**Background**

We make robot kits and sell them through electronics and school-supply dealers. Clubs and colleges ask for a four-wheel mecanum chassis on which they can put their own controller and practise driving in any direction. It is used indoors on hard floors. The buyer builds it and later takes it apart again. Cells and controller are the buyer's own. The motor driver is sold as an add-on, but belongs to this design.

**Goals**

- Carry 0.5 kg on top.
- Reach 0.6 m/s on a level floor, and climb a 1-in-10 ramp driving straight, both with full payload.
- Run 2 h on a charge at an average draw of 7.5 W.
- Take an Arduino Uno or a Raspberry Pi on their own holes, a 9 g micro servo, and sensors at the front.
- Be built with a screwdriver and a small spanner, without glue or soldering.

**Constraints**

- 3,000 a year.
- At most 280 mm long and 185 mm wide.
- At most 1.0 kg with cells and driver, without the controller.
- At least 12 mm of ground clearance under the body.
- Supply: 7.4 V from two protected 18650 cells in series, each 18.5 mm in diameter and 68.6 mm long, changed without tools.
- Works cost of the kit, without driver and cells: at most €30, for a shop price near €75. Tools must pay back within two years.
- We cut and machine sheet, print, assemble and pack in our own shop. Regular suppliers mould, cast, press, turn and mill, plate and paint, and make circuit boards.

# The design

**What the brief asks of the wheels**

At the limits the car weighs 1.0 + 0.5 = 1.5 kg, or 14.7 N: 3.7 N a wheel. Four wheels on a rigid frame can rock, so the worst case is two diagonal wheels with 7.4 N each. On the ramp the slope takes 1.46 N. I allow 5% of the weight, 0.74 N, for rolling.

**1. Drive: four 48:1 flat plastic gearmotors, bought whole**

- The ramp needs 2.2 N / 4 x 40 mm = 0.022 N m a wheel. The unit is rated at 0.03 N m and stalls at 0.17.
- At 6 V it turns at 198 rpm, which is 0.83 m/s on an 80 mm wheel. The same unit geared 120:1 would give 0.33 m/s, too slow.
- A round in-line gearmotor about 55 mm long would lie along the axle. Two back to back need 110 mm where the flat units' brackets stand 81 mm apart, so the car would be 194 mm wide instead of 165. It also costs more.
- The flat units lie lengthwise, motors toward the middle. On a 125 mm wheelbase their shaft ends stay 16.2 mm apart.

**2. Wheel size: set by ground clearance**

The gearbox reaches 11.25 mm below the axle. The bracket's foot and its screw heads need 3.9 mm, so the base's top lies 16 mm below the axle. Base and screw tips take 8.5 mm more. An 80 mm wheel leaves 15.5 mm; a 65 mm wheel would leave 8.

**3. Frame: flat plates on posts**

- A moulded tub needs a large tool, which 3,000 a year pays back slowly. Plates in 1.5 mm steel would weigh about 420 g against 175 g in acrylic, and take the car to 1.08 kg.
- So five plates are laser-cut from black acrylic: base and bumper 5 mm, both decks and the battery plate 3 mm. They need no tool and no paint, and insulate the boards.
- The front deck lies 30 mm above the base, 2.75 mm over the gearboxes. The rear deck lies at 45 mm, over the driver.
- Posts are brass hexagon, 5 mm across flats. Their M3 screws have a locking patch, because liquid threadlocker crazes acrylic.

**4. Cells: upright across the tail**

The holder is 41.4 mm wide, and the lane between the motor screws' tips is 34 mm, so it can't lie on the base. On a deck it would take the payload's place. It stands on an upright plate with tabs in base and rear deck, open to the rear. Its four outer screws also carry the driver's posts on the other side.

There the cells stand 11.5 mm behind the wheels. With plates that end at the holder they would meet a wall first, and a dented cell can catch fire. So the base runs 22 mm past the cells and is closed behind them, to stop a table leg too, and the rear deck runs 4 mm past them. A window in the base and a notch in the rear deck, both 32 mm wide, let finger and thumb in to change the cells.

**5. Wheels that roll round and can be moulded simply**

- Nine rollers stand at 45 degrees, 33 mm from the axle, each 14 mm thick in the middle. Twelve would put their axes about 12 mm apart, and they would collide.
- Each tread covers 34 of its 40 degrees. In the gap the wheel drops 40 x (1 - cos 3°) = 0.05 mm.
- A one-piece hub would trap its pin seats. Two ABS hubs, with seats that open toward each other, each leave a two-plate mould without slides.
- Diagonal wheels share a hand, and seen from above the top rollers form an X. A key lets only hubs of one hand close.
- Rollers turn on greased 2 mm steel pins. The worst load bends a pin with at most 7.4 x 35.8 / 4 = 66 N mm, or 84 MPa.

**6. The overhung axle**

There is no outer bearing, and a roller's contact wanders 33 x tan 17° = 10.1 mm to either side. Past the steel pin inside it, the acetal shaft sees up to 7.4 x 31.7 + 4.25 x 40 = 405 N mm when the car rocks on a stalled wheel. That is about 40 MPa on its flats. In normal driving it is about 14 MPa. The nylon adapter therefore grips 8 of the 8.2 mm of flats.

The steel bracket sees about 77 MPa across its foot's outer holes, and the base about 6 MPa at the bracket screws.

**7. Wiring and driver**

- Each motor's two leads are tied to its can and run under the decks to keyed plugs. No lead crosses a moving joint.
- On the controller's signal, the driver pulses the cells' 7.4 V down to 6 V. Each motor has a resettable fuse that ends a stall, and a 7 A fuse guards the battery lead.
- A ten-way ribbon reaches the controller through the front deck. The switch paddle lies in the rear deck's opening, below its top face.

**Making**

- Plates: laser-cut acrylic.
- Motor brackets, 12,000 a year: 1.5 mm steel from a progressive die, blackened. One shape fits all corners.
- Posts: sawn, turned and tapped brass.
- Hubs: ABS, with draft along one pull.
- Hub caps: ABS, chromed and heat-staked.
- Adapters: nylon, parted at the shoulder.
- Roller cores, 108,000 a year: nylon. That number pays for two slides, which form the bore.
- Tyres: TPE moulded over the cores.
- Driver: two-layer board, all parts on top.
- Bought: gearmotors, holder, pins, screws, nuts, ties, plugs, switch and fuses, and the kit's screwdriver and spanner.

**Assembly**

1. At the works: solder leads and fuse, stake the caps, and close the wheels. Pins stand in the inner hub, rollers go on, then the outer hub, with six screws from behind.
2. Brackets on the base, then gearmotors inboard of them.
3. Posts and bumper.
4. Holder and driver on the battery plate; stand it in the base and plug in the leads.
5. Front deck, then rear deck.
6. Adapters and wheels, each held by one long screw through the cap's tube. Cells last.

For service, a wheel comes off with that one screw. A gearmotor needs its wheel and both decks off first.

**Check against the brief**

| Target | Verdict |
|---|---|
| Payload 0.5 kg | Not shown yet: 5 N on the front deck's tip gives 1 to 2 mm of sag and 6 MPa between its slots, without the notch effect at their ends. That peak must be worked out against the 5 to 10 MPa that acrylic bears lastingly, and the slots shortened if it is higher |
| 0.6 m/s | About 0.79 m/s calculated; to be tested |
| Ramp 1 in 10 | 0.022 of 0.03 N m; roller drag to be tested |
| 2 h at 7.5 W | Met with 2600 mAh cells: 2 x 3.7 V x 2.6 Ah / 7.5 W = 2.6 h |
| 280 x 185 mm | Met: 275.6 x 165 |
| 1.0 kg | 0.84 kg estimated; to be weighed |
| Clearance 12 mm | Met: 15.5 under the screw tips |
| Uno, Pi, servo, sensors | Met but for the servo, whose front screw hole needs a longer deck nose: own holes, opening and slots; a Pi needs a supply of its own |
| Cells without tools | Met: they clip in from behind |
| Hand tools only | Met with the two tools in the kit: the wheel screws need a smaller blade than the rest, and posts and nuts are 5 and 5.5 mm across flats, so the kit brings one screwdriver with a reversible blade for both screw sizes and one double-ended spanner, which count toward the €30. No glue or soldering |
| €30 and tool payback | Not costed; toolless plates, bought gearmotors, one bracket and hub moulds without slides serve it. Parts and tools must be priced before release |

Weak spots:

- Without suspension, an uneven floor unloads a wheel and spoils the steering.
- The wheel hangs on a 1.7 mm screw in a plastic shaft; how many rebuilds its thread bears is to be tested.
- A wheel held fast loads the gear teeth fully until its fuse opens. Their 46 MPa at 0.11 N m becomes 71 at 0.17, and acetal yields at about 65: the driver needs a current limit before release.
- The hubs' ears end about 1 mm inside the tread, so they drag on carpet.
- The wheels stand 4.5 mm outside the bumper on each side.
- The servo's front screw hole has 1.15 mm of acrylic before it, which may break out; the deck's nose must grow.
- The controller must pulse at 20 kHz or more, or the motor fuses may open; the buyer must be told.
- A thin rail 24 to 69 mm above the floor can pass between base and rear deck and still dent the cells. This fire risk stays open until a guard, which must open without tools, closes that gap.
- A table leg hit at full speed may crack the 10 mm strip behind the base's window, which has to be made stronger.

design.py (build123d, millimetres) builds the pieces and their assembly, and ends with product, the parts list, where each made piece names the folder of its shop programs. Its other words: bodies: what moves as one, the first standing still; joins: how the copies of a body hold; joints: a tree, each at 0 in the pose drawn; couples: gears, screws, belts and cables; rolls: how it runs on the floor; cables: drawn only; order: each copy with the way it comes from, and how far; show: about six seconds of the product at work; along: threaded on before the wire is fixed; carries: the load of its use; yearly: how many are made in a year; spec: the ratings, loads, sizes and flows of such a product; drives: what moves each axis; tools: tool points with their payload. Part 1 of 2:

FILE: design.py
"""Four-wheel mecanum robot chassis: acrylic plates, four 48:1 gearmotors, 80 mm wheels of nine rollers.

The bumper is the front and points to -x; the left side is -y.
"""
import math
from functools import cache

from build123d import *


DRAFT = 1
FINE_DRAFT = 0.6
M3, M3_CLEAR, M3_COARSE, M3_TAP_DRILL, M3_PITCH = 3, 3.3, 3.6, 2.5, 0.5
M3_NUT_H = 2.4
CSK_HEAD_D, CSK_L, CSK_SUNK = 5.6, 8, 0.3  # ISO 7046 M3
PIN_D = 2

# ---- Chassis
WHEELBASE, TRACK, WHEEL_R = 125, 128, 40
AXLE_OVER_BASE = 16
BASE_T, BUMPER_T, DECK_T, BATTERY_PLATE_T = 5, 5, 3, 3
BASE_TOP = WHEEL_R - AXLE_OVER_BASE
UNDER_BASE = BASE_TOP - BASE_T
NOSE_X, TAIL_X, WAIST_HALF, BODY_HALF = -91, 136, 30, 41  # the tail guards the cells, which end at 114
EAR_HALF, FLARE_FROM_X, FLARE_TO_X = 11, -16, 31
CABLE_HOLE_X, CABLE_HOLE_D = -1, 18.5
BASE_SLOTS = [(-59, 0, 23, M3_COARSE), (-37, 0, M3_COARSE, 34)]  # x, y, length, width
BASE_WINDOW = (114.5, 0, 23, 32)  # lets a finger in under the cells
BUMPER_POSTS = [(-85, -15), (-85, 15)]
FRONT_POSTS = [(x, y) for x in (-27, 4) for y in (-15, 15)]
REAR_POSTS = [(34, -15), (34, 15), (88.5, -36), (88.5, 36)]
SHORT_POST, BOARD_POST, UNO_POST, FRONT_POST, REAR_POST = 7, 8, 20, 30, 45
# A post's end is flat out to its flats. Screws through acrylic are set to 0.08 N m over the running torque of their locking patch, which keeps them.
POST_AF, POST_THREAD, POST_DRILL = 5, 6.5, 8.5
BUMPER_Z, FRONT_DECK_Z, REAR_DECK_Z = BASE_TOP + SHORT_POST, BASE_TOP + FRONT_POST, BASE_TOP + REAR_POST

# Outlines are the +y half: x, y, corner radius.
BUMPER_OUTLINE = [(-135.5, 6.5, 1), (-139.7, 15.5, 3), (-126.3, 78, 6), (-114.2, 78, 6), (-114.2, 65.5, 1), (-93, 26, 3), (-80, 26, 3)]
BUMPER_HOLES = [(-121, 71, 4.2), (-113, 50.5, M3_COARSE), (-116, 35.5, M3_COARSE), (-135, 16, M3_COARSE)]
BUMPER_SLOTS = [(-126, 0, M3_COARSE, 33), (-109, -25.3, M3_COARSE, 30), (-109, 25.3, M3_COARSE, 30)]
BUMPER_WINDOW = (-95, 0, 6.5, 26)
FRONT_DECK_OUTLINE = [(-92, 30, 9), (-22, 30, 20), (23, 38, 11), (23, 19, 2), (17, 11, 3)]
FRONT_DECK_SLOTS = [(-45, -12, 3, 17), (-45, 12, 3, 17)]
SERVO_X, SERVO_OPENING, SERVO_SCREWS, SERVO_HOLE_D = -76, (23, 12.4), 27.5, 2.2  # 9 g micro servo, on M2 screws
PI_X, PI_PATTERN, PI_HOLE_D = -9.3, (58, 49), 2.7  # Raspberry Pi mounting holes
UNO_CORNER = (27.5, 26.67)
UNO_HOLES = [(13.97, 2.54), (15.24, 50.8), (66.04, 7.62), (66.04, 35.56)]  # Arduino Uno mounting holes
UNO_POSTS = [(UNO_CORNER[0] - x, UNO_CORNER[1] - y) for x, y in UNO_HOLES]
REAR_DECK_OUTLINE = [(38, 10.5, 1), (28.5, 10.5, 2), (28.5, 33, 1), (37, 41, 1), (118, 41, 4), (118, 16, 3), (104, 16, 4)]  # its rear notch lets a thumb in over the cells
REAR_DECK_CENTRE, REAR_DECK_OPENING, REAR_DECK_HOLE_Y = 68, (12.5, 17.5), 27
RAY_R, RAY_LENGTH, RAY_W = 23, 23.5, 2.6

# ---- Battery plate and holder
BATTERY_X, BATTERY_PLATE_W = 92, 66
TAB_W, TAB_PITCH, TOP_TAB_W, TAB_PLAY, SHOULDER_PLAY = 5, 15, 9, 0.4, 0.3
TAB_SLOT = 3.6
HOLDER_L, HOLDER_W, HOLDER_H, HOLDER_FLOOR, HOLDER_END = 76, 41.4, 19, 2, 1.5
HOLDER_OVER_BASE, BAY_PITCH, HOLDER_HOLE_PITCH = 21.2, 19.6, 26
CELL_D, CELL_L = 18.5, 68.6  # 18650 with its protection circuit; the owner's
CELL_Z, CONTACT_T, BUTTON_R, BUTTON_H = HOLDER_FLOOR + CELL_D / 2, 0.5, 3.3, 0.8
CONTACT_X = HOLDER_L / 2 - HOLDER_END - CONTACT_T
HOLDER_SCREWS = [(0, s * BAY_PITCH / 2) for s in (-1, 1)]
BOARD_SCREWS = [(e * HOLDER_HOLE_PITCH, s * BAY_PITCH / 2) for e in (-1, 1) for s in (-1, 1)]

# ---- Motor driver, which the kit's owner adds on the battery plate's spare holes
BOARD_L, BOARD_T, BOARD_CORNER, BOARD_HOLE_D = 64, 1.6, 2, 3.2
BOARD_LOW, BOARD_HIGH = -20, 23  # its edges, from the middle of its holes
MOTOR_SOCKETS = [(x, -14) for x in (3.5, -3.5, -10.5, 10.5)]  # front left, front right, rear right, rear left
BATTERY_SOCKET, CONTROLLER_SOCKET = (-17.5, 14.5), (17, 16.4)
PH_SOCKET, VH_SOCKET = (4.5, 5.9, 6, 2), (8.5, 7.9, 10.9, 3.96)  # JST PH and VH, two poles: width, length, height, pitch
PH10_SOCKET = (4.5, 21.9, 6, 2)  # JST PH, ten poles
PH_PROUD, VH_PROUD, SOCKET_WALL = 2, 5.6, 0.6
SOCKET_PIN_X, VH_HOLE_D = 0.55, 1.7  # the pins stand off a socket's middle
LEAD_D, LEAD_BEND = 1.3, 4.2
RIBBON_T, PIN_PITCH, PIN_HOUSING_L, PIN_END_L = 1.1, 2.54, 14, 6  # the controller's lead, with single pins for an Uno's headers
BATTERY_LEAD_Y, FUSE_D, FUSE_L = 41.6, 3.2, 10  # the battery leads pass midway between the rear post and the wheel

# ---- Main switch, on the driver board. Its paddle lies in the rear deck's opening, below the top face, where a fingertip flicks it sideways
SWITCH_PLACE = (0, 20.5)
SWITCH_BODY, SWITCH_BUSH_D, SWITCH_BUSH_L = (5.1, 8.2, 7), 5, 3.5  # sub-miniature toggle with a plain bush, pins at 2.54
LEVER_D, LEVER_L, LEVER_BALL_D, LEVER_PIVOT, LEVER_THROW = 2.2, 8, 3.4, 2, 24
PADDLE_W, PADDLE_T, PADDLE_FROM = 10, 2.4, 2.4

# ---- Motor bracket
BRACKET_T, BRACKET_BEND_R, BRACKET_W, BRACKET_H, BRACKET_FOOT = 1.5, 0.75, 20, 28.5, 18.5
BRACKET_Y = 40.5
BRACKET_WAIST, BRACKET_NOTCH, BRACKET_HOLE_D, FOOT_BORE_D = 12, 4, 3.2, 5
FOOT_HOLE_X = 6
FOOT_HOLE_Y = (-5, -14.5)
FOOT_HOLES = [(s * FOOT_HOLE_X, y) for s in (-1, 1) for y in FOOT_HOLE_Y]
FOOT_SCREWS = [(-FOOT_HOLE_X, FOOT_HOLE_Y[0]), (FOOT_HOLE_X, FOOT_HOLE_Y[1])]

# ---- TT gearmotor, bought whole, with its strap. Its frame: z along the output shaft toward the wheel, x toward the motor.
CASE_NOSE, CASE_BACK, CASE_HALF_H, CASE_HALF_W, CASE_WALL, CASE_CORNER = -11.2, 26.5, 11.25, 9.4, 1.3, 4.5
CASE_ROOM = CASE_HALF_W - CASE_WALL
MOUNT_X, MOUNT_PITCH, MOUNT_D = 20.5, 17.5, 3.15  # TT gearmotor mounting holes
SHAFT_D, SHAFT_FLATS, SHAFT_END, SHAFT_FLATS_FROM, SHAFT_BORE = 5.4, 3.7, 18.4, 10.2, 5.6  # TT double-D shaft
NOSE_TAB, NOSE_TAB_T, NOSE_HOLE_D = 5, 1.4, 2.6
LOCATOR_D, LOCATOR_H = 4, 1.8
COLLAR_END, COLLAR_R, COLLAR_FLAT = 37.5, 11.15, 8.55
HOOK_X, HOOK_L, HOOK_W, HOOK_NOSE, HOOK_UNDER, HOOK_TOP = 32.5, 1.8, 5, 0.8, 9.6, 11.2
CASE_SCREWS = [(23.5, -5.9), (23.5, 5.9)]
CASE_PEGS = [(-8.1, -8.1), (-8.1, 8.1), (24.3, -9.2), (24.3, 9.2)]
CASE_BOSS_R, CASE_PEG_D, CASE_PEG_H, CASE_SCREW_SEAT, CASE_SCREW_L = 2.6, 1.5, 2, 7.6, 14
CAN_D, CAN_FLATS, CAN_L, MOTOR_L, MOTOR_NOSE, MOTOR_TAIL, MOTOR_SHAFT = 20, 15, 20, 25, (6, 1.6), (10, 2), 9.5  # 130 motor
MOTOR_X, TAG_SPAN, TAG_REACH, TAG_FROM_BACK = 26.6, 14, 10, 2.5
STRAP_T, STRAP_W, STRAP_BEND_R, STRAP_WEB, STRAP_WINDOW = 0.8, 11.6, 1, 3.1, (5, 5.4)
STRAP_LEG = MOTOR_X + MOTOR_L + STRAP_T - HOOK_X + STRAP_WEB
TIE_X, TIE_W, TIE_T = 43, 2.5, 1
LEAD_UNDER_TIE = (6.5, 8.2)  # across the can, and inboard of its axis
MOTOR_Y = BRACKET_Y - CASE_HALF_W

# Gear train, 29/10 x 32/13 x 32/13 x 33/12 = 48.3
MODULE, PRESSURE_ANGLE, SHIFT, BACKLASH = 0.5, 20, 0.3, 0.1
PINION_TEETH, CROWN_TEETH, SMALL_TEETH, LARGE_TEETH, LAST_TEETH, OUTPUT_TEETH = 10, 29, 13, 32, 12, 33
LAY_X = MODULE * (SMALL_TEETH + LARGE_TEETH) / 2 - 0.05  # under load the gears float apart on their pins
GEAR_BORE, GEAR_PRESS, PIN_SEAT, SPACER_D = 2.12, 1.95, 2.05, 4.2
PINION_X, PINION_L = 17.5, 4
CROWN_Z, CROWN_RING = (-4.6, -3.3, -2.25, 0.9, 3.5), (7.1, 8.1)  # back, root, tip, end of pinion, end of spacer
IDLER_Z, LAY_Z, OUTPUT_Z = (-1.5, 0.5, 5.2), (3.6, 5.1, 7.95), (5.3, 5.6, 7.8, 8)
STUB_TOP, STUB_FLANGE_D, STUB_FLANGE_T, STUB_NECK_D = -1.7, 8, 1.2, 5
OUTPUT_PIN, LAY_PIN = (-8.7, 20), (-8.1, 18)  # lower end, length
OUTPUT_PIN_RELIEF, LAY_PIN_RELIEF = 1, 0.3  # at each end: no pin bottoms, whatever its length within 0.5
SHAFT_PILOT_D, SHAFT_PILOT_DEPTH = 1.3, SHAFT_END - sum(OUTPUT_PIN) - OUTPUT_PIN_RELIEF

# ---- Wheel. Its frame: z along the axle, 0 midway between the hubs.
ROLLERS, ROLLER_ANGLE, ROLLER_R = 9, 45, 33
TYRE_HALF, CORE_D, CORE_BORE, CORE_HALF = 15.7, 6.4, 2.2, 17.5  # the core's end play leaves its nylon room to swell
ROLLER_COLLAR_D, ROLLER_COLLAR_T, THRUST_D, ROLLER_PIN_L = 9.2, 1.6, 5, 40
SEAM_W, SEAM_DEPTH = 0.3, 0.15  # round the tyre's middle; it keeps the flash under the tread
HUB_FACE, DRUM_R, RECESS_R, RECESS_CHAMFER = 18.5, 24.7, 22.3, 2.5
LUG_IN, LUG_OUT, PIN_POCKET_PLAY = 17.9, 22, 0.05  # lug faces, along the roller from its middle
PIN_GRIP_D, PIN_RELIEF, SEAT_LEAD_IN, POCKET_LEAD_IN, POCKET_FLARE = 1.94, 0.5, 0.2, 0.5, 5
RIM_R, SKIRT_T, RIM_ROUND, CREASE_ROUND = 34, 2.2, 1, 1.2
PLEAT_APEX_X, PLEAT_VALLEY, PLEAT_CREST = 17, (28.6, 18.6), (23.6, 24.5)  # of the pleat whose roller lies on +x
# A lug is a round ear, square to its roller. Its tip stays 1 inside the tread.
EAR_X, EAR_R, EAR_SIDES, EAR_BLEND = 32.5, 3.3, (-48, 112), 1.5  # sides: the ways that they face
HUB_WALL, OUTER_FLOOR, INNER_FLOOR = 1.6, 9, 15
HUB_SCREWS, HUB_SCREW_R, HUB_SCREW_SEAT, HUB_WELL_D, HUB_BOSS_D, HUB_SPIGOT = 6, 18.5, 3.5, 4.6, 5, 1.5
HUB_VENTS, HUB_VENT_R, HUB_VENT_D = 3, 12, 4.5
KEY_R, KEY_ANGLE, KEY_W, KEY_T, KEY_L, KEY_TAPER, KEY_PLAY = 23.35, 10, 4, 1.8, 4.5, 10, 0.1
TAPPING_PILOT, TAPPING_CLEAR = 1.7, 2.5
DRIVE_AF, DRIVE_BOSS_D, FUNNEL_H, WHEEL_SCREW_CLEAR, WHEEL_SCREW_L = 8, 12, 1.2, 2, 20
ADAPTER_D, ADAPTER_PLAY, ADAPTER_GAP, GATE_RELIEF = 10, 0.05, 0.2, 0.7
WHEEL_OFFSET = TRACK / 2 - MOTOR_Y
CAP_R, CAP_RING_R, CAP_TOP, CAP_T, CAP_SKIRT = 22, 18.5, 15.9, 1.8, 12.5
CAP_TUBE_D, CAP_TUBE_BORE, CAP_TUBE_TOP, DISH_LOW, DISH_HIGH = 6.2, 4.6, 13.6, 12, 15.1
SPOKES, DIMPLES, DIMPLE_R, DIMPLE_D = 5, 16, 20.3, 1.4
CAP_WINDOW = [(1.8, 6.7, 0.5), (5.9, 14, 1), (10.2, 12.3, 4), (13.6, 8.7, 0.6)]
CAP_POCKET = [(4.2, 5, 0), (14.6, 6.7, 0), (16, 4.6, 0), (16.3, 2.3, 0)]
CAP_BLADE, CAP_RIB = ((0.4, 3.45, 13.2), (19, 0.3, 15.7)), ((3.6, 4.2, 13.3), (12.5, 2.7, 14.6))
CAP_BORDER, CAP_BORDER_DEPTH = 0.8, 0.5  # sunk round each window
CAP_PEG, CAP_POST_D, CAP_PEG_D, CAP_PEG_HOLE, STAKE_D, STAKE_H = (11.9, 1.9), 3.4, 2.2, 2.4, 3.8, 0.7

# Corner: name, x side, y side, turn of the wheel.
CORNERS = [("front left", -1, -1, 7), ("front right", -1, 1, -7), ("rear right", 1, 1, 31), ("rear left", 1, -1, 36)]


def tan(degrees):
    return math.tan(math.radians(degrees))


def outline(corners):
    """A polygon from (x, y, corner radius), facing +z."""
    if sum(a[0] * b[1] - b[0] * a[1] for a, b in zip(corners, corners[1:] + corners[:1])) < 0:
        corners = corners[::-1]
    points, arcs = [Vector(x, y) for x, y, _ in corners], []
    for k, (here, (_, _, radius)) in enumerate(zip(points, corners)):
        back, on = (points[k - 1] - here).normalized(), (points[(k + 1) % len(points)] - here).normalized()
        half = math.radians(back.get_angle(on)) / 2
        reach, bulge = radius / math.tan(half), radius / math.sin(half) - radius
        arcs.append((here + back * reach, here + (back + on).normalized() * bulge if radius else here, here + on * reach))
    with BuildSketch() as shape:
        with BuildLine():
            for k, arc in enumerate(arcs):
                Line(arcs[k - 1][2], arc[0])
                if corners[k][2]:
                    ThreePointArc(*arc)
        make_face()
    return shape.sketch


def drafted(shape, height, angle):
    """A prism on a sketch, whose sides lean in by the angle."""
    with BuildPart() as prism:
        extrude(shape, height, UP)
        draft(prism.faces() - prism.faces().filter_by(Axis.Z), Plane.XY.offset(shape.center().Z), angle)
    return prism.part


def both_sides(half):
    return [*half, *[(x, -y, r) for x, y, r in reversed(half)]]


def half_section(*points):
    """The (radius, z) section of a round piece."""
    with BuildSketch(Plane.XZ) as section:
        Polygon(*points, align=None)
    return section.sketch


def slots(rows):
    with BuildSketch() as cut:
        for x, y, length, width in rows:
            with Locations((x, y)):
                SlotOverall(max(length, width), min(length, width), rotation=0 if length > width else 90)
    return cut.sketch


def discs(places, diameter, z=0):
    with BuildSketch(Plane.XY.offset(z)) as cut:
        with Locations(*places):
            Circle(diameter / 2)
    return cut.sketch


def cones(places, diameter, z, height, angle):
    """Pins or holes of that diameter at z, which widen by the angle over their height."""
    wide = diameter / 2 + abs(height) * tan(angle)
    with BuildPart() as pins:
        with Locations(*[(x, y, z + height / 2) for x, y in places]):
            Cone(*(diameter / 2, wide)[::1 if height > 0 else -1], abs(height))
    return pins.part


def around(radius, count, start=0):
    return [(radius * math.cos(a), radius * math.sin(a)) for a in (math.radians(start + 360 * k / count) for k in range(count))]


def turned_by(point, degrees):
    return Vector(point).rotate(Axis.Z, degrees)


CENTRE, UP = [(0, 0)], (0, 0, 1)


def motor_frame(sx, sy):
    return Location(Plane((sx * WHEELBASE / 2, sy * MOTOR_Y, WHEEL_R), x_dir=(-sx, 0, 0), z_dir=(0, sy, 0)))


def bracket_frame(sx, sy):
    return Location((sx * (WHEELBASE / 2 - MOUNT_X), sy * BRACKET_Y, BASE_TOP), (0, 0, 90 - 90 * sy))


# ---------------------------------------------------------------- Plates

def make_base():
    ear_x = MOUNT_X - WHEELBASE / 2
    half = [(NOSE_X, WAIST_HALF, 2), (ear_x - EAR_HALF, WAIST_HALF, 3), (ear_x - EAR_HALF, BODY_HALF, 2), (ear_x + EAR_HALF, BODY_HALF, 2),
            (ear_x + EAR_HALF, WAIST_HALF, 3), (FLARE_FROM_X, WAIST_HALF, 20), (FLARE_TO_X, BODY_HALF, 5), (TAIL_X, BODY_HALF, 5)]
    bracket_holes = [tuple((bracket_frame(sx, sy) * Pos(*hole)).position)[:2] for _, sx, sy, _ in CORNERS for hole in FOOT_HOLES]
    with BuildPart() as base:
        with BuildSketch():
            add(outline(both_sides(half)))
            add(slots(BASE_SLOTS), mode=Mode.SUBTRACT)
            with Locations((CABLE_HOLE_X, 0)):
                Circle(CABLE_HOLE_D / 2, mode=Mode.SUBTRACT)
            with Locations(*bracket_holes, *BUMPER_POSTS, *FRONT_POSTS, *REAR_POSTS):
                Circle(M3_COARSE / 2, mode=Mode.SUBTRACT)
            with Locations((BATTERY_X, -TAB_PITCH / 2), (BATTERY_X, TAB_PITCH / 2)):
                Rectangle(TAB_SLOT, TAB_W + TAB_PLAY, mode=Mode.SUBTRACT)
            with Locations(BASE_WINDOW[:2]):
                RectangleRounded(*BASE_WINDOW[2:], 4, mode=Mode.SUBTRACT)
        extrude(amount=BASE_T)
    return base.part


def make_bumper():
    with BuildPart() as bumper:
        with BuildSketch():
            add(outline(both_sides(BUMPER_OUTLINE)))
            for x, y, length, width in BUMPER_SLOTS:
                with Locations((x, y)):
                    RectangleRounded(length, width, 1, mode=Mode.SUBTRACT)
            with Locations(BUMPER_WINDOW[:2]):
                RectangleRounded(*BUMPER_WINDOW[2:], 2, mode=Mode.SUBTRACT)
            for x, y, diameter in BUMPER_HOLES:
                with Locations((x, -y), (x, y)):
                    Circle(diameter / 2, mode=Mode.SUBTRACT)
            with Locations(*BUMPER_POSTS):
                Circle(M3_COARSE / 2, mode=Mode.SUBTRACT)
        extrude(amount=BUMPER_T)
    return bumper.part


def make_front_deck():
    with BuildPart() as deck:
        with BuildSketch():
            add(outline(both_sides(FRONT_DECK_OUTLINE)))
            add(slots(FRONT_DECK_SLOTS), mode=Mode.SUBTRACT)
            with Locations((CABLE_HOLE_X, 0)):
                Circle(CABLE_HOLE_D / 2, mode=Mode.SUBTRACT)
            with Locations((SERVO_X, 0)):
                Rectangle(*SERVO_OPENING, mode=Mode.SUBTRACT)
                with GridLocations(SERVO_SCREWS, 0, 2, 1):
                    Circle(SERVO_HOLE_D / 2, mode=Mode.SUBTRACT)
            with Locations((PI_X, 0)):
                with GridLocations(*PI_PATTERN, 2, 2):
                    Circle(PI_HOLE_D / 2, mode=Mode.SUBTRACT)
            with Locations(*FRONT_POSTS, *UNO_POSTS):
                Circle(M3_CLEAR / 2, mode=Mode.SUBTRACT)
        extrude(amount=DECK_T)
    return deck.part


def make_rear_deck():
    with BuildPart() as deck:
        with BuildSketch():
            add(outline(both_sides(REAR_DECK_OUTLINE)))
            add(slots([(REAR_DECK_CENTRE, 0, *REAR_DECK_OPENING)]), mode=Mode.SUBTRACT)
            with Locations((REAR_DECK_CENTRE, 0)):
                with PolarLocations(RAY_R, 4, 45):
                    SlotOverall(RAY_LENGTH, RAY_W, mode=Mode.SUBTRACT)
                with GridLocations(0, 2 * REAR_DECK_HOLE_Y, 1, 2):
                    Circle(M3 / 2, mode=Mode.SUBTRACT)
            with Locations(*REAR_POSTS):
                Circle(M3_CLEAR / 2, mode=Mode.SUBTRACT)
            with Locations((BATTERY_X, 0)):
                Rectangle(BATTERY_PLATE_T + TAB_PLAY, TOP_TAB_W + TAB_PLAY, mode=Mode.SUBTRACT)
        extrude(amount=DECK_T)
    return deck.part


def make_battery_plate():
    """Stands in the base and is steadied by the rear deck, which doesn't bear on it; y = 0 is its foot."""
    height = REAR_POST - SHOULDER_PLAY
    with BuildPart() as plate:
        with BuildSketch():
            with Locations((0, height / 2)):
                RectangleRounded(BATTERY_PLATE_W, height, 3)
            with Locations((-TAB_PITCH / 2, -BASE_T / 2), (TAB_PITCH / 2, -BASE_T / 2)):
                Rectangle(TAB_W, BASE_T)
            with Locations((0, height)):
                Rectangle(TOP_TAB_W, DECK_T + SHOULDER_PLAY, align=(Align.CENTER, Align.MIN))
            with Locations(*[(x, y + HOLDER_OVER_BASE) for x, y in HOLDER_SCREWS + BOARD_SCREWS]):
                Circle(M3_CLEAR / 2, mode=Mode.SUBTRACT)
        extrude(amount=BATTERY_PLATE_T)
    return plate.part


def bracket_side():
    """The upright's +x edge from the foot up: x, z, corner radius. Its waist clears the gearbox's locating peg."""
    edge, waist = BRACKET_W / 2, BRACKET_WAIST / 2
    low, high = AXLE_OVER_BASE - BRACKET_NOTCH / 2, AXLE_OVER_BASE + BRACKET_NOTCH / 2
    return [(edge, low - edge + waist, 1), (waist, low, 1), (waist, high, 1), (edge, high + edge - waist, 1), (edge, BRACKET_H, 3)]


def make_motor_bracket():
    side = [(BRACKET_W / 2, 0, 0), *bracket_side()]
    with BuildPart() as bracket:
        with BuildSketch(Plane.YZ):
            add(outline([(-BRACKET_FOOT, 0, 0), (BRACKET_T, 0, BRACKET_BEND_R + BRACKET_T), (BRACKET_T, BRACKET_H, 0),
                         (0, BRACKET_H, 0), (0, BRACKET_T, BRACKET_BEND_R), (-BRACKET_FOOT, BRACKET_T, 0)]))
        extrude(amount=BRACKET_W / 2, both=True)
        with BuildSketch(Plane.XZ):
            add(outline([*side, *[(-x, z, r) for x, z, r in reversed(side)]]))
            with Locations((0, AXLE_OVER_BASE - MOUNT_PITCH / 2), (0, AXLE_OVER_BASE + MOUNT_PITCH / 2)):
                Circle(BRACKET_HOLE_D / 2, mode=Mode.SUBTRACT)
        extrude(amount=BRACKET_FOOT, both=True, mode=Mode.INTERSECT)
        extrude(discs(FOOT_HOLES, BRACKET_HOLE_D), BRACKET_T, mode=Mode.SUBTRACT)
        extrude(discs([(0, sum(FOOT_HOLE_Y) / 2)], FOOT_BORE_D), BRACKET_T, mode=Mode.SUBTRACT)
    return bracket.part


def standoff(length):
    """Hexagon spacer, tapped M3 at both ends; the short ones right through."""
    corner, flat = POST_AF / math.sqrt(3) + 0.1, POST_AF / 2
    with BuildPart() as post:
        with BuildSketch():
            RegularPolygon(POST_AF / 2, 6, major_radius=False)
        extrude(amount=length)
        rise = (corner - flat) * tan(30)
        revolve(half_section((0, 0), (flat, 0), (corner, rise), (corner, length - rise), (flat, length), (0, length)), mode=Mode.INTERSECT)
        if length < 2 * POST_DRILL:
            extrude(discs(CENTRE, M3), length, mode=Mode.SUBTRACT)
        else:
            point = POST_DRILL + M3_TAP_DRILL / 2 / tan(59)
            hole = [(0, 0), (M3 / 2, 0), (M3 / 2, POST_THREAD), (M3_TAP_DRILL / 2, POST_THREAD), (M3_TAP_DRILL / 2, POST_DRILL), (0, point)]
            revolve(half_section(*hole), mode=Mode.SUBTRACT)
            revolve(half_section(*[(r, length - z) for r, z in hole]), mode=Mode.SUBTRACT)
    return post.part


def make_short_standoff():
    return standoff(SHORT_POST)


def make_board_standoff():
    return standoff(BOARD_POST)


def make_controller_standoff():
    return standoff(UNO_POST)


def make_front_standoff():
    return standoff(FRONT_POST)


def make_rear_standoff():
    return standoff(REAR_POST)


# ---------------------------------------------------------------- Wheel

LUG_PLANE = Plane.XY.rotated((-ROLLER_ANGLE, 0, 0))  # square to a right-hand roller on +x


def pleated(blank, flank, sunk):
    """A right-hand hub's blank with a V-shaped pleat behind each lug: one side is square to the roller, so far along it; the other, so far sunk, rises to the face again."""
    reach = LUG_OUT * math.sqrt(2)
    apex, valley, crest = Vector(PLEAT_APEX_X, reach - HUB_FACE, HUB_FACE), Vector(*PLEAT_VALLEY, reach - PLEAT_VALLEY[1]), Vector(*PLEAT_CREST, HUB_FACE)
    with BuildPart() as pleat:
        Box(2 * WHEEL_R, 2 * WHEEL_R, 2 * HUB_FACE, align=(Align.MIN, Align.MIN, Align.CENTER))
        split(bisect_by=LUG_PLANE.offset(flank))
        split(bisect_by=Plane(apex, z_dir=(valley - apex).cross(crest - apex)).offset(-sunk))
    with BuildPart() as disc:
        add(blank, rotation=(0, 0, 15))
        with PolarLocations(0, ROLLERS):
            add(pleat.part, mode=Mode.SUBTRACT)
    return disc.part


def turned(*points):
    with BuildPart() as body:
        revolve(half_section(*points))
    return body.part


def lug_ear():
    """One ear's outline, run along its roller past both of its faces."""
    centre, (low, high) = Vector(EAR_X, 0), EAR_SIDES
    first, tip, last = (centre + turned_by((EAR_R, 0), angle) for angle in (low, (low + high) / 2, high))
    with BuildPart() as ear:
        with BuildSketch(LUG_PLANE.offset(LUG_IN - 2)):
            with BuildLine():
                ThreePointArc(first, tip, last)
                Polyline(last, last + turned_by((0, 12), high), first + turned_by((0, -9), low), first)
            make_face()
        extrude(amount=LUG_OUT - LUG_IN + 4)
    return ear.part


def on_roller(along, across):
    """(y, z) of a point so far along and across a right-hand roller's axis."""
    return (along + across) / math.sqrt(2), (along - across) / math.sqrt(2)


def pin_slot(half_width, roof, end, flare):
    """A slot that opens toward the other hub, so that the mould draws straight; its end wall leans out by the flare."""
    mouth, corner, low = on_roller(LUG_IN - 1, roof), on_roller(end, PIN_D / 2 + PIN_POCKET_PLAY), on_roller(LUG_IN - 1, 6)[1]
    with BuildPart() as slot:
        with BuildSketch(Plane.YZ.offset(ROLLER_R)):
            Polygon(mouth, (mouth[0], low), (corner[0] + (corner[1] - low) * tan(flare), low), corner, on_roller(end, roof), align=None)
        extrude(amount=half_width, both=True)
    return slot.part


def pin_seat():
    """In the inner hub: a U whose flanks pinch a pin, so that it stands and carries its roller until the hubs close. It widens toward the other hub, so that the core draws straight."""
    end, radius = ROLLER_PIN_L / 2 + PIN_RELIEF, PIN_GRIP_D / 2
    foot = turned_by((radius, 0), -DRAFT)
    top = foot + turned_by((0, 2 * EAR_R), -DRAFT)
    with BuildPart() as seat:
        with BuildSketch(Plane((ROLLER_R, *on_roller(LUG_IN + SEAT_LEAD_IN, 0)), x_dir=(1, 0, 0), z_dir=LUG_PLANE.z_dir)) as section:
            with BuildLine():
                ThreePointArc((-foot.X, foot.Y), (0, -radius), foot)
                Polyline(foot, top, (-top.X, top.Y), (-foot.X, foot.Y))
            make_face()
        extrude(section.sketch, LUG_OUT - LUG_IN)
        extrude(section.sketch, -2 * SEAT_LEAD_IN, taper=-45)
        add(pin_slot(PIN_D, -PIN_D, end, DRAFT), mode=Mode.INTERSECT)
    return seat.part


def pin_pocket():
    """In the outer hub: a funnel that finds the free end of a pin as the hubs close."""
    radius, end = PIN_D / 2 + PIN_POCKET_PLAY, ROLLER_PIN_L / 2 + 2 * PIN_POCKET_PLAY
    half = [(radius, end + 5), (radius, LUG_IN + POCKET_LEAD_IN), (radius + POCKET_LEAD_IN + 0.3, LUG_IN - 0.3)]
    with BuildPart() as pocket:
        with BuildSketch(Plane((ROLLER_R, 0, 0), x_dir=(1, 0, 0), z_dir=(0, *on_roller(0, -1)))):
            Polygon(*half, *[(-x, along) for x, along in reversed(half)], align=None)
        extrude(amount=8, both=True)
        add(pin_slot(PIN_D, -radius, end, POCKET_FLARE), mode=Mode.INTERSECT)
    return pocket.part


def least_radius(edge):
    return min(math.hypot((edge @ t).X, (edge @ t).Y) for t in (0, 0.5, 1))


def lying_on(edges, body):
    return [edge for edge in edges if body.shell().distance_to(edge @ 0.5) < 0.01]


@cache
def skirt_blank():
    """A round, pleated disc with an ear for each roller; right-hand. Its neck runs down into the drum's wall, so that the recess has no undercut."""
    past, neck, under_z = WHEEL_R + 2, DRUM_R - 1, HUB_FACE - SKIRT_T
    with BuildPart() as top:
        add(pleated(turned((RECESS_R, 0), (past, 0), (past, HUB_FACE), (RECESS_R + RECESS_CHAMFER, HUB_FACE), (RECESS_R, HUB_FACE - RECESS_CHAMFER)), LUG_OUT, 0))
        fillet(top.edges().filter_by(lambda edge: edge.geom_type == GeomType.LINE and edge.length > 10 and 0 < edge.center().Z and abs((edge % 0).cross(edge.center()).Z) > 1), CREASE_ROUND)
    with BuildPart() as under:
        add(pleated(turned((neck, -HUB_FACE), (past + 1, -HUB_FACE), (past + 1, under_z), (neck, under_z)), LUG_IN, SKIRT_T))
    rim = Rot(0, 0, 5) * turned((0, 0), (RIM_R - HUB_FACE * tan(DRAFT), 0), (RIM_R, HUB_FACE), (RIM_R, HUB_FACE + 1), (0, HUB_FACE + 1))
    with BuildPart() as skirt:
        add(rim)
        with PolarLocations(0, ROLLERS):
            add(lug_ear())
        add(top.part, mode=Mode.INTERSECT)
        add(under.part, mode=Mode.SUBTRACT)
        rim_edges = lambda: skirt.edges().filter_by(lambda edge: least_radius(edge) > RIM_R - 1)
        ear_sides = skirt.faces().filter_by(lambda face: face.geom_type != GeomType.CONE and all(least_radius(edge) > RIM_R - 1 for edge in face.edges()))
        fillet(lying_on(ear_sides.edges(), rim), EAR_BLEND)
        fillet(lying_on(rim_edges(), top.part), RIM_ROUND)
    return skirt.part


@cache
def hub_skirt(hand, pin_hole):
    """hand is 1 where the rollers wind as a right-hand thread."""
    with BuildPart() as skirt:
        if hand < 0:
            mirror(hub_skirt(1, pin_hole), Plane.XZ)
        else:
            add(skirt_blank())
            with PolarLocations(0, ROLLERS):
                add(pin_hole(), mode=Mode.SUBTRACT)
    return skirt.part


def hub_rim(hand, floor, pin_hole):
    """Skirt, drum and floor, as both hubs have them."""
    lean, lip, top = tan(DRAFT), HUB_FACE - RECESS_CHAMFER, HUB_FACE - SKIRT_T + 0.1
    with BuildPart() as rim:
        add(hub_skirt(hand, pin_hole))
        revolve(half_section((0, floor - HUB_WALL), (RECESS_R - (floor - HUB_WALL) * lean, floor - HUB_WALL), (RECESS_R, 0), (DRUM_R - top * lean, 0),
                             (DRUM_R, top), (DRUM_R - 1, top), (RECESS_R, lip), (RECESS_R - (lip - floor) * lean, floor + 0.4), (RECESS_R - 0.6, floor), (0, floor)))
    return rim.part


HUB_SCREW_PLACES = around(HUB_SCREW_R, HUB_SCREWS, 180 / HUB_SCREWS)
CAP_PEG_PLACES = [tuple(turned_by(CAP_PEG, k * 360 / SPOKES))[:2] for k in range(SPOKES)]


def hub_key(angle, width, thickness, length):
    """A tapered tooth on the drum's end. It clocks the hubs before the pins meet their pockets, and lies elsewhere on the other hand, so that only mates close."""
    with BuildPart() as key:
        for z in (0, length):
            with BuildSketch(Plane.XY.offset(z)):
                with PolarLocations(KEY_R, 1, angle):
                    Rectangle(thickness - 2 * abs(z) * tan(DRAFT), width - 2 * abs(z) * tan(KEY_TAPER))
        loft()
    return key.part


def outer_hub(hand):
    ceiling, rib = OUTER_FLOOR - HUB_WALL, 1.3
    with BuildPart() as hub:
        add(hub_rim(hand, OUTER_FLOOR, pin_pocket))
        add(hub_key(hand * KEY_ANGLE, KEY_W, KEY_T, -KEY_L))
        # screw bosses, whose ends are spigots in the inner hub
        add(cones(HUB_SCREW_PLACES, HUB_BOSS_D, -HUB_SPIGOT, ceiling + HUB_SPIGOT + 0.5, FINE_DRAFT))
        with BuildSketch(Plane.XY.offset(ceiling + 0.5)):
            with PolarLocations((HUB_SCREW_R + RECESS_R) / 2 + 1, HUB_SCREWS, 180 / HUB_SCREWS):
                Rectangle(RECESS_R - HUB_SCREW_R, rib)
        extrude(amount=-ceiling, taper=FINE_DRAFT)
        add(cones(HUB_SCREW_PLACES, TAPPING_PILOT, ceiling, -ceiling - HUB_SPIGOT, FINE_DRAFT), mode=Mode.SUBTRACT)
        extrude(discs(CAP_PEG_PLACES, CAP_PEG_HOLE, ceiling), HUB_WALL, mode=Mode.SUBTRACT)
        extrude(discs(CENTRE, CAP_TUBE_BORE + 0.4, ceiling), HUB_WALL, mode=Mode.SUBTRACT)
    return hub.part


def hexagon(across_flats, z):
    with BuildSketch(Plane.XY.offset(z)) as shape:
        RegularPolygon(across_flats / 2, 6, major_radius=False)
    return shape.sketch


def inner_hub(hand):
    ceiling, rib, rib_h = INNER_FLOOR - HUB_WALL, 1.3, 6
    with BuildPart() as hub:
        add(hub_rim(hand, INNER_FLOOR, pin_seat))
        with BuildSketch(Plane.XY.offset(ceiling + 0.5)):
            with PolarLocations(HUB_SCREW_R + 1.4, HUB_SCREWS, 180 / HUB_SCREWS):
                SlotOverall(HUB_WELL_D + 6, HUB_WELL_D + 3.2)
            Circle(RECESS_R + 1, mode=Mode.INTERSECT)
        extrude(amount=-ceiling - 0.5, taper=FINE_DRAFT)
        add(hub_key(-hand * KEY_ANGLE, KEY_W + 2 * KEY_PLAY, 2 * KEY_T, KEY_L + GATE_RELIEF), mode=Mode.SUBTRACT)
        # drive boss, with its ribs and a funnel to the wheel screw's seat
        add(cones(CENTRE, DRIVE_BOSS_D, -FUNNEL_H, ceiling + 0.5 + FUNNEL_H, DRAFT))
        with BuildSketch(Plane.XY.offset(ceiling + 0.5)):
            with PolarLocations(HUB_SCREW_R / 2 + 1, HUB_SCREWS, 180 / HUB_SCREWS):
                Rectangle(HUB_SCREW_R - 7, rib)
        extrude(amount=-rib_h, taper=FINE_DRAFT)
        extrude(hexagon(DRIVE_AF + 2 * ADAPTER_PLAY, INNER_FLOOR), HUB_WALL - INNER_FLOOR, taper=FINE_DRAFT, mode=Mode.SUBTRACT)
        extrude(hexagon(DRIVE_AF + 0.9, INNER_FLOOR), -0.5, taper=45, mode=Mode.SUBTRACT)
        add(cones(HUB_SCREW_PLACES, HUB_WELL_D, HUB_SCREW_SEAT, INNER_FLOOR - HUB_SCREW_SEAT, FINE_DRAFT), mode=Mode.SUBTRACT)
        add(cones(HUB_SCREW_PLACES, HUB_BOSS_D + 0.1, HUB_SPIGOT, -HUB_SPIGOT, 2 * DRAFT), mode=Mode.SUBTRACT)
        extrude(discs(HUB_SCREW_PLACES, TAPPING_CLEAR), HUB_SCREW_SEAT, mode=Mode.SUBTRACT)
        extrude(discs(CENTRE, WHEEL_SCREW_CLEAR), HUB_WALL, mode=Mode.SUBTRACT)
        add(cones(CENTRE, 3.5, 0, -FUNNEL_H, 45), mode=Mode.SUBTRACT)
        add(cones(around(HUB_VENT_R, HUB_VENTS), HUB_VENT_D, ceiling, HUB_WALL, DRAFT), mode=Mode.SUBTRACT)
    return hub.part


def make_outer_hub_rh():
    return outer_hub(1)


def make_outer_hub_lh():
    return outer_hub(-1)


def make_inner_hub_rh():
    return inner_hub(1)


def make_inner_hub_lh():
    return inner_hub(-1)


def cap_ridge(start, end):
    way = Vector(end) - Vector(start)
    with BuildPart() as ridge:
        with BuildSketch(Plane(start, x_dir=(-way.Y, way.X, 0), z_dir=way)):
            Polygon((-0.95, -1.6), (0.95, -1.6), (0.25, 0), (-0.25, 0), align=None)
        extrude(amount=way.length)
    return ridge.part


def hub_cap(peg_end_d, peg_end_l):
    """Its five pegs pass the outer hub's floor, and end at that diameter and length."""
    tube, bore, foot = CAP_TUBE_D / 2, CAP_TUBE_BORE / 2, DISH_LOW - CAP_T
    with BuildPart() as pocket:
        floor = Plane((*CAP_POCKET[0][:2], DISH_LOW - 0.1), x_dir=(1, 0, (DISH_HIGH - DISH_LOW) / CAP_RING_R), z_dir=(-(DISH_HIGH - DISH_LOW) / CAP_RING_R, 0, 1))
        add(drafted(Pos(0, 0, foot) * outline(CAP_POCKET), CAP_TOP - foot, -5))
        split(bisect_by=floor)
    with BuildPart() as window:
        add(drafted(Pos(0, 0, foot) * outline(CAP_WINDOW), CAP_TOP - foot, -5))
    with BuildPart() as border:
        with BuildSketch(Plane.XY.offset(DISH_LOW - CAP_BORDER_DEPTH)):
            offset(outline(CAP_WINDOW), CAP_BORDER)
        extrude(amount=CAP_TOP - DISH_LOW, taper=-3)
        revolve(half_section((tube, DISH_LOW - CAP_BORDER_DEPTH), (CAP_RING_R, DISH_HIGH - CAP_BORDER_DEPTH), (CAP_RING_R, CAP_TOP), (tube, CAP_TOP)), mode=Mode.INTERSECT)
    with BuildPart() as cap:
        revolve(half_section((bore, foot), (tube, foot), (CAP_RING_R, DISH_HIGH - CAP_T), (CAP_R - 1.5, CAP_TOP - CAP_T - 0.3),
                             (CAP_R - 1.3, CAP_SKIRT), (CAP_R - 0.3, CAP_SKIRT), (CAP_R, CAP_SKIRT + 0.5), (CAP_R - 0.1, CAP_TOP - 0.3), (CAP_R - 0.4, CAP_TOP),
                             (CAP_RING_R + 0.2, CAP_TOP), (CAP_RING_R, DISH_HIGH), (tube + 0.1, DISH_LOW), (tube, CAP_TUBE_TOP), (bore + 0.05, CAP_TUBE_TOP)))
        with PolarLocations(0, SPOKES):
            add(cap_ridge(*CAP_BLADE))
            add([pocket.part, border.part, window.part], mode=Mode.SUBTRACT)
            add(cap_ridge(*CAP_RIB))
        add(cones(around(DIMPLE_R, DIMPLES), DIMPLE_D, CAP_TOP, -0.5, -40), mode=Mode.SUBTRACT)
        add(cones(CAP_PEG_PLACES, CAP_POST_D, OUTER_FLOOR, DISH_LOW + 0.5 - OUTER_FLOOR, FINE_DRAFT))
        extrude(discs(CAP_PEG_PLACES, CAP_PEG_D, OUTER_FLOOR), -HUB_WALL)
        extrude(discs(CAP_PEG_PLACES, peg_end_d, OUTER_FLOOR - HUB_WALL), -peg_end_l, taper=DRAFT)
    return cap.part


def hub_cap_as_moulded():
    return hub_cap(CAP_PEG_D, STAKE_H * (STAKE_D / CAP_PEG_D) ** 2)


def make_hub_cap():
    return hub_cap(STAKE_D, STAKE_H)


def tread(turn):
    """Radius and place along the roller of the point that touches the floor when the wheel has turned so many degrees: the wheel's outline stays round."""
    u, slant = math.radians(turn), math.radians(ROLLER_ANGLE)
    return (math.hypot(math.cos(slant) * math.sin(u), math.cos(u)) * (WHEEL_R - ROLLER_R / math.cos(u)),
            ROLLER_R * math.cos(slant) ** 2 / math.sin(slant) * math.tan(u) + WHEEL_R * math.sin(slant) * math.sin(u))


COLLAR_SEAT = [(CORE_D / 2, TYRE_HALF - 0.3), (ROLLER_COLLAR_D / 2, TYRE_HALF)]


def make_roller_core():
    end = [*COLLAR_SEAT, (ROLLER_COLLAR_D / 2, TYRE_HALF + ROLLER_COLLAR_T - 0.3), (ROLLER_COLLAR_D / 2 - 0.3, TYRE_HALF + ROLLER_COLLAR_T),
           (THRUST_D / 2 + 0.3, TYRE_HALF + ROLLER_COLLAR_T), (THRUST_D / 2, CORE_HALF), (CORE_BORE / 2 + 0.3, CORE_HALF), (CORE_BORE / 2, CORE_HALF - 0.3)]
    with BuildPart() as core:
        revolve(half_section(*end, *[(r, -z) for r, z in reversed(end)]))
    return core.part


def make_roller_tyre():
    last_turn = 17
    with BuildPart() as tyre:
        with BuildSketch(Plane.XZ):
            with BuildLine():
                crown = Line((tread(0)[0] - SEAM_DEPTH, 0), (tread(0)[0], SEAM_W / 2)) @ 1
                ThreePointArc(crown, tread(last_turn / 2), tread(last_turn))
                Polyline(tread(last_turn), (tread(last_turn)[0] - 0.2, TYRE_HALF), *reversed(COLLAR_SEAT), (CORE_D / 2, 0))
                mirror(about=Plane.XZ)
            make_face()
        revolve()
    return tyre.part


def double_d(diameter, flats, z):
    with BuildSketch(Plane.XY.offset(z)) as shape:
        Circle(diameter / 2)
        Rectangle(2 * diameter, flats, mode=Mode.INTERSECT)
    return shape.sketch


def make_axle_adapter():
    """In the wheel's frame: a socket for the TT shaft, and a hexagon for the inner hub. The wheel screw clamps it end to end between hub and shaft."""
    mouth, shaft_end = SHAFT_FLATS_FROM + ADAPTER_GAP - WHEEL_OFFSET, SHAFT_END - WHEEL_OFFSET
    shoulder, tip = -INNER_FLOOR - ADAPTER_GAP, -HUB_WALL
    with BuildPart() as adapter:
        extrude(discs(CENTRE, ADAPTER_D, shoulder), mouth - shoulder, taper=DRAFT)
        extrude(hexagon(DRIVE_AF, shoulder), tip - shoulder, taper=FINE_DRAFT)
        chamfer(adapter.faces().sort_by(Axis.Z)[-1].edges(), 0.5)
        extrude(double_d(SHAFT_D + 2 * ADAPTER_PLAY, SHAFT_FLATS + 2 * ADAPTER_PLAY, mouth), shaft_end - mouth, taper=FINE_DRAFT, mode=Mode.SUBTRACT)
        extrude(double_d(SHAFT_D + 0.8, SHAFT_FLATS + 0.8, mouth), 0.5, taper=45, mode=Mode.SUBTRACT)
        add(cones(CENTRE, WHEEL_SCREW_CLEAR, shaft_end, tip - shaft_end, FINE_DRAFT), mode=Mode.SUBTRACT)
        add(cones(CENTRE, WHEEL_SCREW_CLEAR, shaft_end + GATE_RELIEF, -GATE_RELIEF, 45), mode=Mode.SUBTRACT)
    return adapter.part


# ---------------------------------------------------------------- Gearmotor, a bought unit

def involute(angle):
    return math.tan(angle) - angle


def half_tooth(teeth, shift, radius):
    """Half the angle, in radians, of a spur tooth at that radius."""
    pressure = math.radians(PRESSURE_ANGLE)
    base = MODULE * teeth / 2 * math.cos(pressure)
    return (math.pi / 2 + 2 * shift * math.tan(pressure) - BACKLASH / MODULE / 2) / teeth + involute(pressure) - involute(math.acos(min(base / radius, 1)))


def spur(teeth, shift, z):
    """Involute outline, with a tooth on +x."""
    pitch = MODULE * teeth / 2
    root, tip = pitch - MODULE * (1.25 - shift), pitch + MODULE * (1 + shift)
    start = max(root, pitch * math.cos(math.radians(PRESSURE_ANGLE)))

    def point(k, side, radius):
        angle = 2 * math.pi * k / teeth + side * half_tooth(teeth, shift, radius)
        return radius * math.cos(angle), radius * math.sin(angle), z

    edges = []
    for k in range(teeth):
        for side in (-1, 1):
            edges.append(Edge.make_three_point_arc(*[point(k, side, r) for r in (start, (2 * start + tip) / 3, tip)]))
            if start > root:
                edges.append(Edge.make_line(point(k, side, root), point(k, side, start)))
        edges += [Edge.make_line(point(k, -1, tip), point(k, 1, tip)), Edge.make_line(point(k, 1, root), point(k + 1, -1, root))]
    return Face(Wire(edges))


def make_motor_pinion():
    with BuildPart() as pinion:
        extrude(spur(PINION_TEETH, SHIFT, 0), PINION_L, UP)
        extrude(discs(CENTRE, GEAR_PRESS), PINION_L, mode=Mode.SUBTRACT)
    return pinion.part

def make_crown_wheel():
    """A face gear for the motor pinion, with the first spur pinion on the same side."""
    back, root, tip, pinion_end, spacer_end = CROWN_Z
    with BuildPart() as tooth:
        for radius in (CROWN_RING[0], sum(CROWN_RING) / 2, CROWN_RING[1]):
            rolling = radius * PINION_TEETH / CROWN_TEETH
            slope = math.tan(math.acos(MODULE * PINION_TEETH / 2 * math.cos(math.radians(PRESSURE_ANGLE)) / rolling))
            half = math.pi * radius / CROWN_TEETH - rolling * half_tooth(PINION_TEETH, SHIFT, rolling) - BACKLASH / 2
            foot, top = (min(half - (z + rolling) * slope, 0.47 * math.pi * radius * 2 / CROWN_TEETH) for z in (root, tip))
            with BuildSketch(Plane.YZ.offset(radius)):
                Polygon((-foot, root), (foot, root), (top, tip), (-top, tip), align=None)
        loft(ruled=True)
    with BuildPart() as crown:
        extrude(discs(CENTRE, 2 * CROWN_RING[1] + 0.2, back), root - back)
        with PolarLocations(0, CROWN_TEETH):
            add(tooth.part)
        extrude(spur(SMALL_TEETH, SHIFT, root), pinion_end - root, UP)
        extrude(discs(CENTRE, SPACER_D, pinion_end), spacer_end - pinion_end)
        extrude(discs(CENTRE, GEAR_BORE, back), spacer_end - back, mode=Mode.SUBTRACT)
    return crown.part


def compound_gear(levels, pinion_teeth):
    back, step, end = levels
    with BuildPart() as gear:
        extrude(spur(LARGE_TEETH, -SHIFT, back), step - back, UP)
        extrude(spur(pinion_teeth, SHIFT, step), end - step, UP)
        extrude(discs(CENTRE, GEAR_BORE, back), end - back, mode=Mode.SUBTRACT)
    return gear.part


def make_idler_gear():
    return compound_gear(IDLER_Z, SMALL_TEETH)


def make_lay_gear():
    return compound_gear(LAY_Z, LAST_TEETH)


def shaft_end(start):
    """Journal, flats and screw hole of one end of the output shaft."""
    with BuildPart() as shaft:
        extrude(discs(CENTRE, SHAFT_D, start), SHAFT_FLATS_FROM - start)
        extrude(double_d(SHAFT_D, SHAFT_FLATS, SHAFT_FLATS_FROM), SHAFT_END - SHAFT_FLATS_FROM, taper=FINE_DRAFT)
        chamfer(shaft.faces().sort_by(Axis.Z)[-1].edges(), 0.3)
        extrude(discs(CENTRE, SHAFT_PILOT_D, SHAFT_END), -SHAFT_PILOT_DEPTH, mode=Mode.SUBTRACT)
    return shaft.part


def make_output_gear():
    hub, back, front, thrust = OUTPUT_Z
    with BuildPart() as gear:
        extrude(spur(OUTPUT_TEETH, -SHIFT, back), front - back, UP)
        extrude(discs(CENTRE, STUB_FLANGE_D, front), thrust - front)
        extrude(discs(CENTRE, SPACER_D, hub), back - hub)
        add(shaft_end(thrust))
        extrude(discs(CENTRE, GEAR_PRESS, hub), sum(OUTPUT_PIN) + OUTPUT_PIN_RELIEF - hub, mode=Mode.SUBTRACT)
    return gear.part


def make_output_stub():
    """The shaft's inboard end; it points to +z."""
    flange = OUTPUT_Z[-1] - STUB_FLANGE_T
    with BuildPart() as stub:
        add(shaft_end(OUTPUT_Z[-1]))
        extrude(discs(CENTRE, STUB_FLANGE_D, flange), STUB_FLANGE_T)
        extrude(discs(CENTRE, STUB_NECK_D, flange), -flange - STUB_TOP, taper=DRAFT)
        extrude(discs(CENTRE, GEAR_PRESS, -STUB_TOP), STUB_TOP - OUTPUT_PIN[0] + OUTPUT_PIN_RELIEF, mode=Mode.SUBTRACT)
    return stub.part


MOUNT_HOLES = [(MOUNT_X, -MOUNT_PITCH / 2), (MOUNT_X, MOUNT_PITCH / 2)]


def span(x0, x1, half, z=0):
    with BuildSketch(Plane.XY.offset(z)) as shape:
        with Locations(((x0 + x1) / 2, 0)):
            Rectangle(x1 - x0, 2 * half)
    return shape.sketch


def along_motor(radius, x0, x1, height):
    """A round body on the motor's axis, cut flat at that height, with draft on its ends."""
    with BuildPart() as body:
        extrude(span(x0, x1, 2 * radius), height, taper=FINE_DRAFT)
        with Locations(((x0 + x1) / 2, 0, 0)):
            Cylinder(radius, x1 - x0 + 2, rotation=(0, 90, 0), mode=Mode.INTERSECT)
    return body.part


def gear_room():
    with BuildSketch() as room:
        inside = CASE_HALF_H - CASE_WALL
        add(outline(both_sides([(CASE_NOSE + CASE_WALL, inside - 3.4, 1), (CASE_NOSE + CASE_WALL + 3.4, inside - 3.4, 1.6), (CASE_NOSE + CASE_WALL + 3.4, inside, 1),
                                (MOUNT_X - CASE_BOSS_R, inside, 0.5), (MOUNT_X - CASE_BOSS_R, MOUNT_PITCH / 2 - CASE_BOSS_R, 2.4),
                                (CASE_SCREWS[1][0] - CASE_BOSS_R, MOUNT_PITCH / 2 - CASE_BOSS_R, 0.4),
                                (CASE_SCREWS[1][0] - CASE_BOSS_R, CASE_SCREWS[1][1] - CASE_BOSS_R + 0.2, 2), (CASE_BACK - CASE_WALL, CASE_SCREWS[1][1] - CASE_BOSS_R + 0.2, 0.3)])))
    return room.sketch


def hook_window():
    """The window in the collar through which the mould forms the hook's nose."""
    with BuildPart() as window:
        extrude(span(HOOK_X - HOOK_NOSE - 1.2, HOOK_X, HOOK_W / 2 + 0.1, CAN_FLATS / 2 - 1), HOOK_UNDER - CAN_FLATS / 2 + 1)
    return window.part


@cache
def case_shell():
    """What both halves of the gearbox case have; z = 0 is their joint."""
    with BuildPart() as case:
        extrude(outline(both_sides([(CASE_NOSE, CASE_HALF_H, CASE_CORNER), (CASE_BACK, CASE_HALF_H, 0.6)])), CASE_HALF_W, taper=FINE_DRAFT)
        fillet(case.faces().sort_by(Axis.Z)[-1].edges(), 0.4)
        extrude(span(CASE_NOSE - NOSE_TAB, CASE_NOSE + 0.5, NOSE_TAB / 2), NOSE_TAB_T, taper=DRAFT)
        add(along_motor(COLLAR_R, CASE_BACK - 1, COLLAR_END, COLLAR_FLAT))
        with BuildSketch(Plane.XZ):
            Polygon((HOOK_X, COLLAR_FLAT - 0.5), (HOOK_X + HOOK_L + 0.4, COLLAR_FLAT - 0.5), (HOOK_X + HOOK_L, HOOK_UNDER), (HOOK_X + 0.6, HOOK_TOP),
                    (HOOK_X - HOOK_NOSE, HOOK_TOP), (HOOK_X - HOOK_NOSE, HOOK_UNDER), (HOOK_X, HOOK_UNDER), align=None)
        extrude(amount=HOOK_W / 2, both=True)
        add(along_motor(CAN_D / 2 + 0.05, CASE_BACK, COLLAR_END + 2, CAN_FLATS / 2 + 0.02), mode=Mode.SUBTRACT)
        add(along_motor(MOTOR_NOSE[0] / 2 + 0.03, CASE_BACK - 2, CASE_BACK + 1, MOTOR_NOSE[0]), mode=Mode.SUBTRACT)
        add(hook_window(), mode=Mode.SUBTRACT)
        add(drafted(gear_room(), CASE_ROOM, FINE_DRAFT), mode=Mode.SUBTRACT)
        extrude(discs(CENTRE, SHAFT_BORE), CASE_HALF_W, mode=Mode.SUBTRACT)
        add(cones(MOUNT_HOLES, MOUNT_D, CASE_HALF_W, -CASE_HALF_W, FINE_DRAFT), mode=Mode.SUBTRACT)
        extrude(discs([(CASE_NOSE - NOSE_TAB / 2, 0)], NOSE_HOLE_D), NOSE_TAB_T, mode=Mode.SUBTRACT)
    return case.part


def make_outer_case():
    lay = [(LAY_X, 0)]
    with BuildPart() as case:
        add(case_shell())
        extrude(discs(lay, LOCATOR_D, CASE_HALF_W), LOCATOR_H, taper=5 * DRAFT)
        extrude(discs(lay, PIN_SEAT, CASE_ROOM), sum(LAY_PIN) + LAY_PIN_RELIEF - CASE_ROOM, mode=Mode.SUBTRACT)
        add(cones(CASE_SCREWS, 1.8, 0, CASE_HALF_W, FINE_DRAFT), mode=Mode.SUBTRACT)
        extrude(discs(CASE_SCREWS, 3.5, CASE_SCREW_SEAT), CASE_HALF_W - CASE_SCREW_SEAT, mode=Mode.SUBTRACT)
        extrude(discs(CASE_PEGS, CASE_PEG_D + 0.1), 2 * CASE_PEG_H, taper=DRAFT, mode=Mode.SUBTRACT)
    return case.part


def make_inner_case():
    lay, seat = [(LAY_X, 0)], 0.1 - CROWN_Z[0]
    with BuildPart() as case:
        add(case_shell())
        extrude(discs(lay, 4.8, CASE_ROOM), seat - CASE_ROOM, taper=DRAFT)
        extrude(discs(lay, PIN_SEAT, seat), LAY_PIN_RELIEF - LAY_PIN[0] - seat, mode=Mode.SUBTRACT)
        extrude(discs(CASE_SCREWS, 1.4), CASE_SCREW_L - CASE_SCREW_SEAT + 0.8, taper=FINE_DRAFT, mode=Mode.SUBTRACT)
        extrude(discs(CASE_PEGS, CASE_PEG_D), -CASE_PEG_H, taper=2 * DRAFT)
    return case.part


def make_motor_strap():
    """A clear rubber band round the motor's back; its legs stretch 5% as its windows go over the hooks."""
    inside, ring = COLLAR_FLAT, MOTOR_TAIL[0] / 2 + 0.1
    with BuildPart() as strap:
        with BuildSketch(Plane.XZ):
            half = [(inside + STRAP_T, 0, STRAP_BEND_R + STRAP_T), (inside + STRAP_T, STRAP_LEG, 0), (inside, STRAP_LEG, 0), (inside, STRAP_T, STRAP_BEND_R)]
            add(outline([*half, *[(-x, z, r) for x, z, r in reversed(half)]]))
        extrude(amount=STRAP_W / 2, both=True)
        extrude(discs(CENTRE, 2 * (ring + STRAP_WEB)), STRAP_T)
        with BuildSketch(Plane.XZ):
            add(outline([(-inside, STRAP_T, STRAP_BEND_R), (inside, STRAP_T, STRAP_BEND_R), (inside, STRAP_LEG, 0), (-inside, STRAP_LEG, 0)]))
        extrude(amount=STRAP_W, both=True, mode=Mode.SUBTRACT)
        extrude(discs(CENTRE, 2 * ring), STRAP_T, mode=Mode.SUBTRACT)
        with BuildSketch(Plane.YZ):
            with Locations((0, STRAP_LEG - STRAP_WEB - STRAP_WINDOW[0] / 2)):
                Rectangle(STRAP_WINDOW[1], STRAP_WINDOW[0])
        extrude(amount=2 * inside, both=True, mode=Mode.SUBTRACT)
    return strap.part


def can_notches():
    with BuildPart() as notches:
        extrude(double_d(CAN_D, 3.5, -CAN_L), 3.5)
        extrude(discs(CENTRE, CAN_D - 1.4, -CAN_L), 3.5, mode=Mode.SUBTRACT)
    return notches.part


def make_motor_can():
    with BuildPart() as can:
        extrude(double_d(CAN_D, CAN_FLATS, 0), -CAN_L)
        fillet(can.faces().sort_by(Axis.Z)[-1].edges(), 0.6)
        extrude(discs(CENTRE, MOTOR_NOSE[0]), MOTOR_NOSE[1])
        extrude(double_d(CAN_D - 1.4, CAN_FLATS - 1.4, -CAN_L), 5, mode=Mode.SUBTRACT)
        extrude(discs(CENTRE, 13, -CAN_L), CAN_L - 1, mode=Mode.SUBTRACT)
        add(can_notches(), mode=Mode.SUBTRACT)
        extrude(discs(CENTRE, PIN_D + 0.06, -1), 5, mode=Mode.SUBTRACT)
    return can.part


def make_motor_end_cap():
    with BuildPart() as cap:
        extrude(double_d(CAN_D, CAN_FLATS, -CAN_L), CAN_L - MOTOR_L)
        fillet(cap.faces().sort_by(Axis.Z)[0].edges(), 1.5)
        extrude(discs(CENTRE, MOTOR_TAIL[0], -MOTOR_L), -MOTOR_TAIL[1])
        chamfer(cap.faces().sort_by(Axis.Z)[0].edges(), 0.4)
        add(can_notches())
        extrude(discs(CENTRE, 11, -CAN_L), -3.5, mode=Mode.SUBTRACT)
        extrude(discs(CENTRE, PIN_D + 0.06, -CAN_L), -10, mode=Mode.SUBTRACT)
        with Locations(*[(s * TAG_SPAN / 2, TAG_REACH - 2, TAG_FROM_BACK - MOTOR_L) for s in (-1, 1)]):
            Box(0.5, 4, 2)
    return cap.part


def make_motor_rotor():
    shaft = PIN_D / 2
    with BuildPart() as rotor:
        revolve(half_section((0, MOTOR_SHAFT), (shaft, MOTOR_SHAFT), (shaft, -1.1), (2, -1.1), (2, -3), (5, -3.5), (5, -5.5), (6.2, -5.5), (6.2, -14), (5, -14), (5, -16.5),
                             (2.2, -17), (2.2, -23.4), (shaft, -23.4), (shaft, -27.8), (0, -27.8)))
        with Locations((0, 0, -10)):
            with PolarLocations(5.5, 3):
                Box(4, 1.6, 14, mode=Mode.SUBTRACT)
    return rotor.part
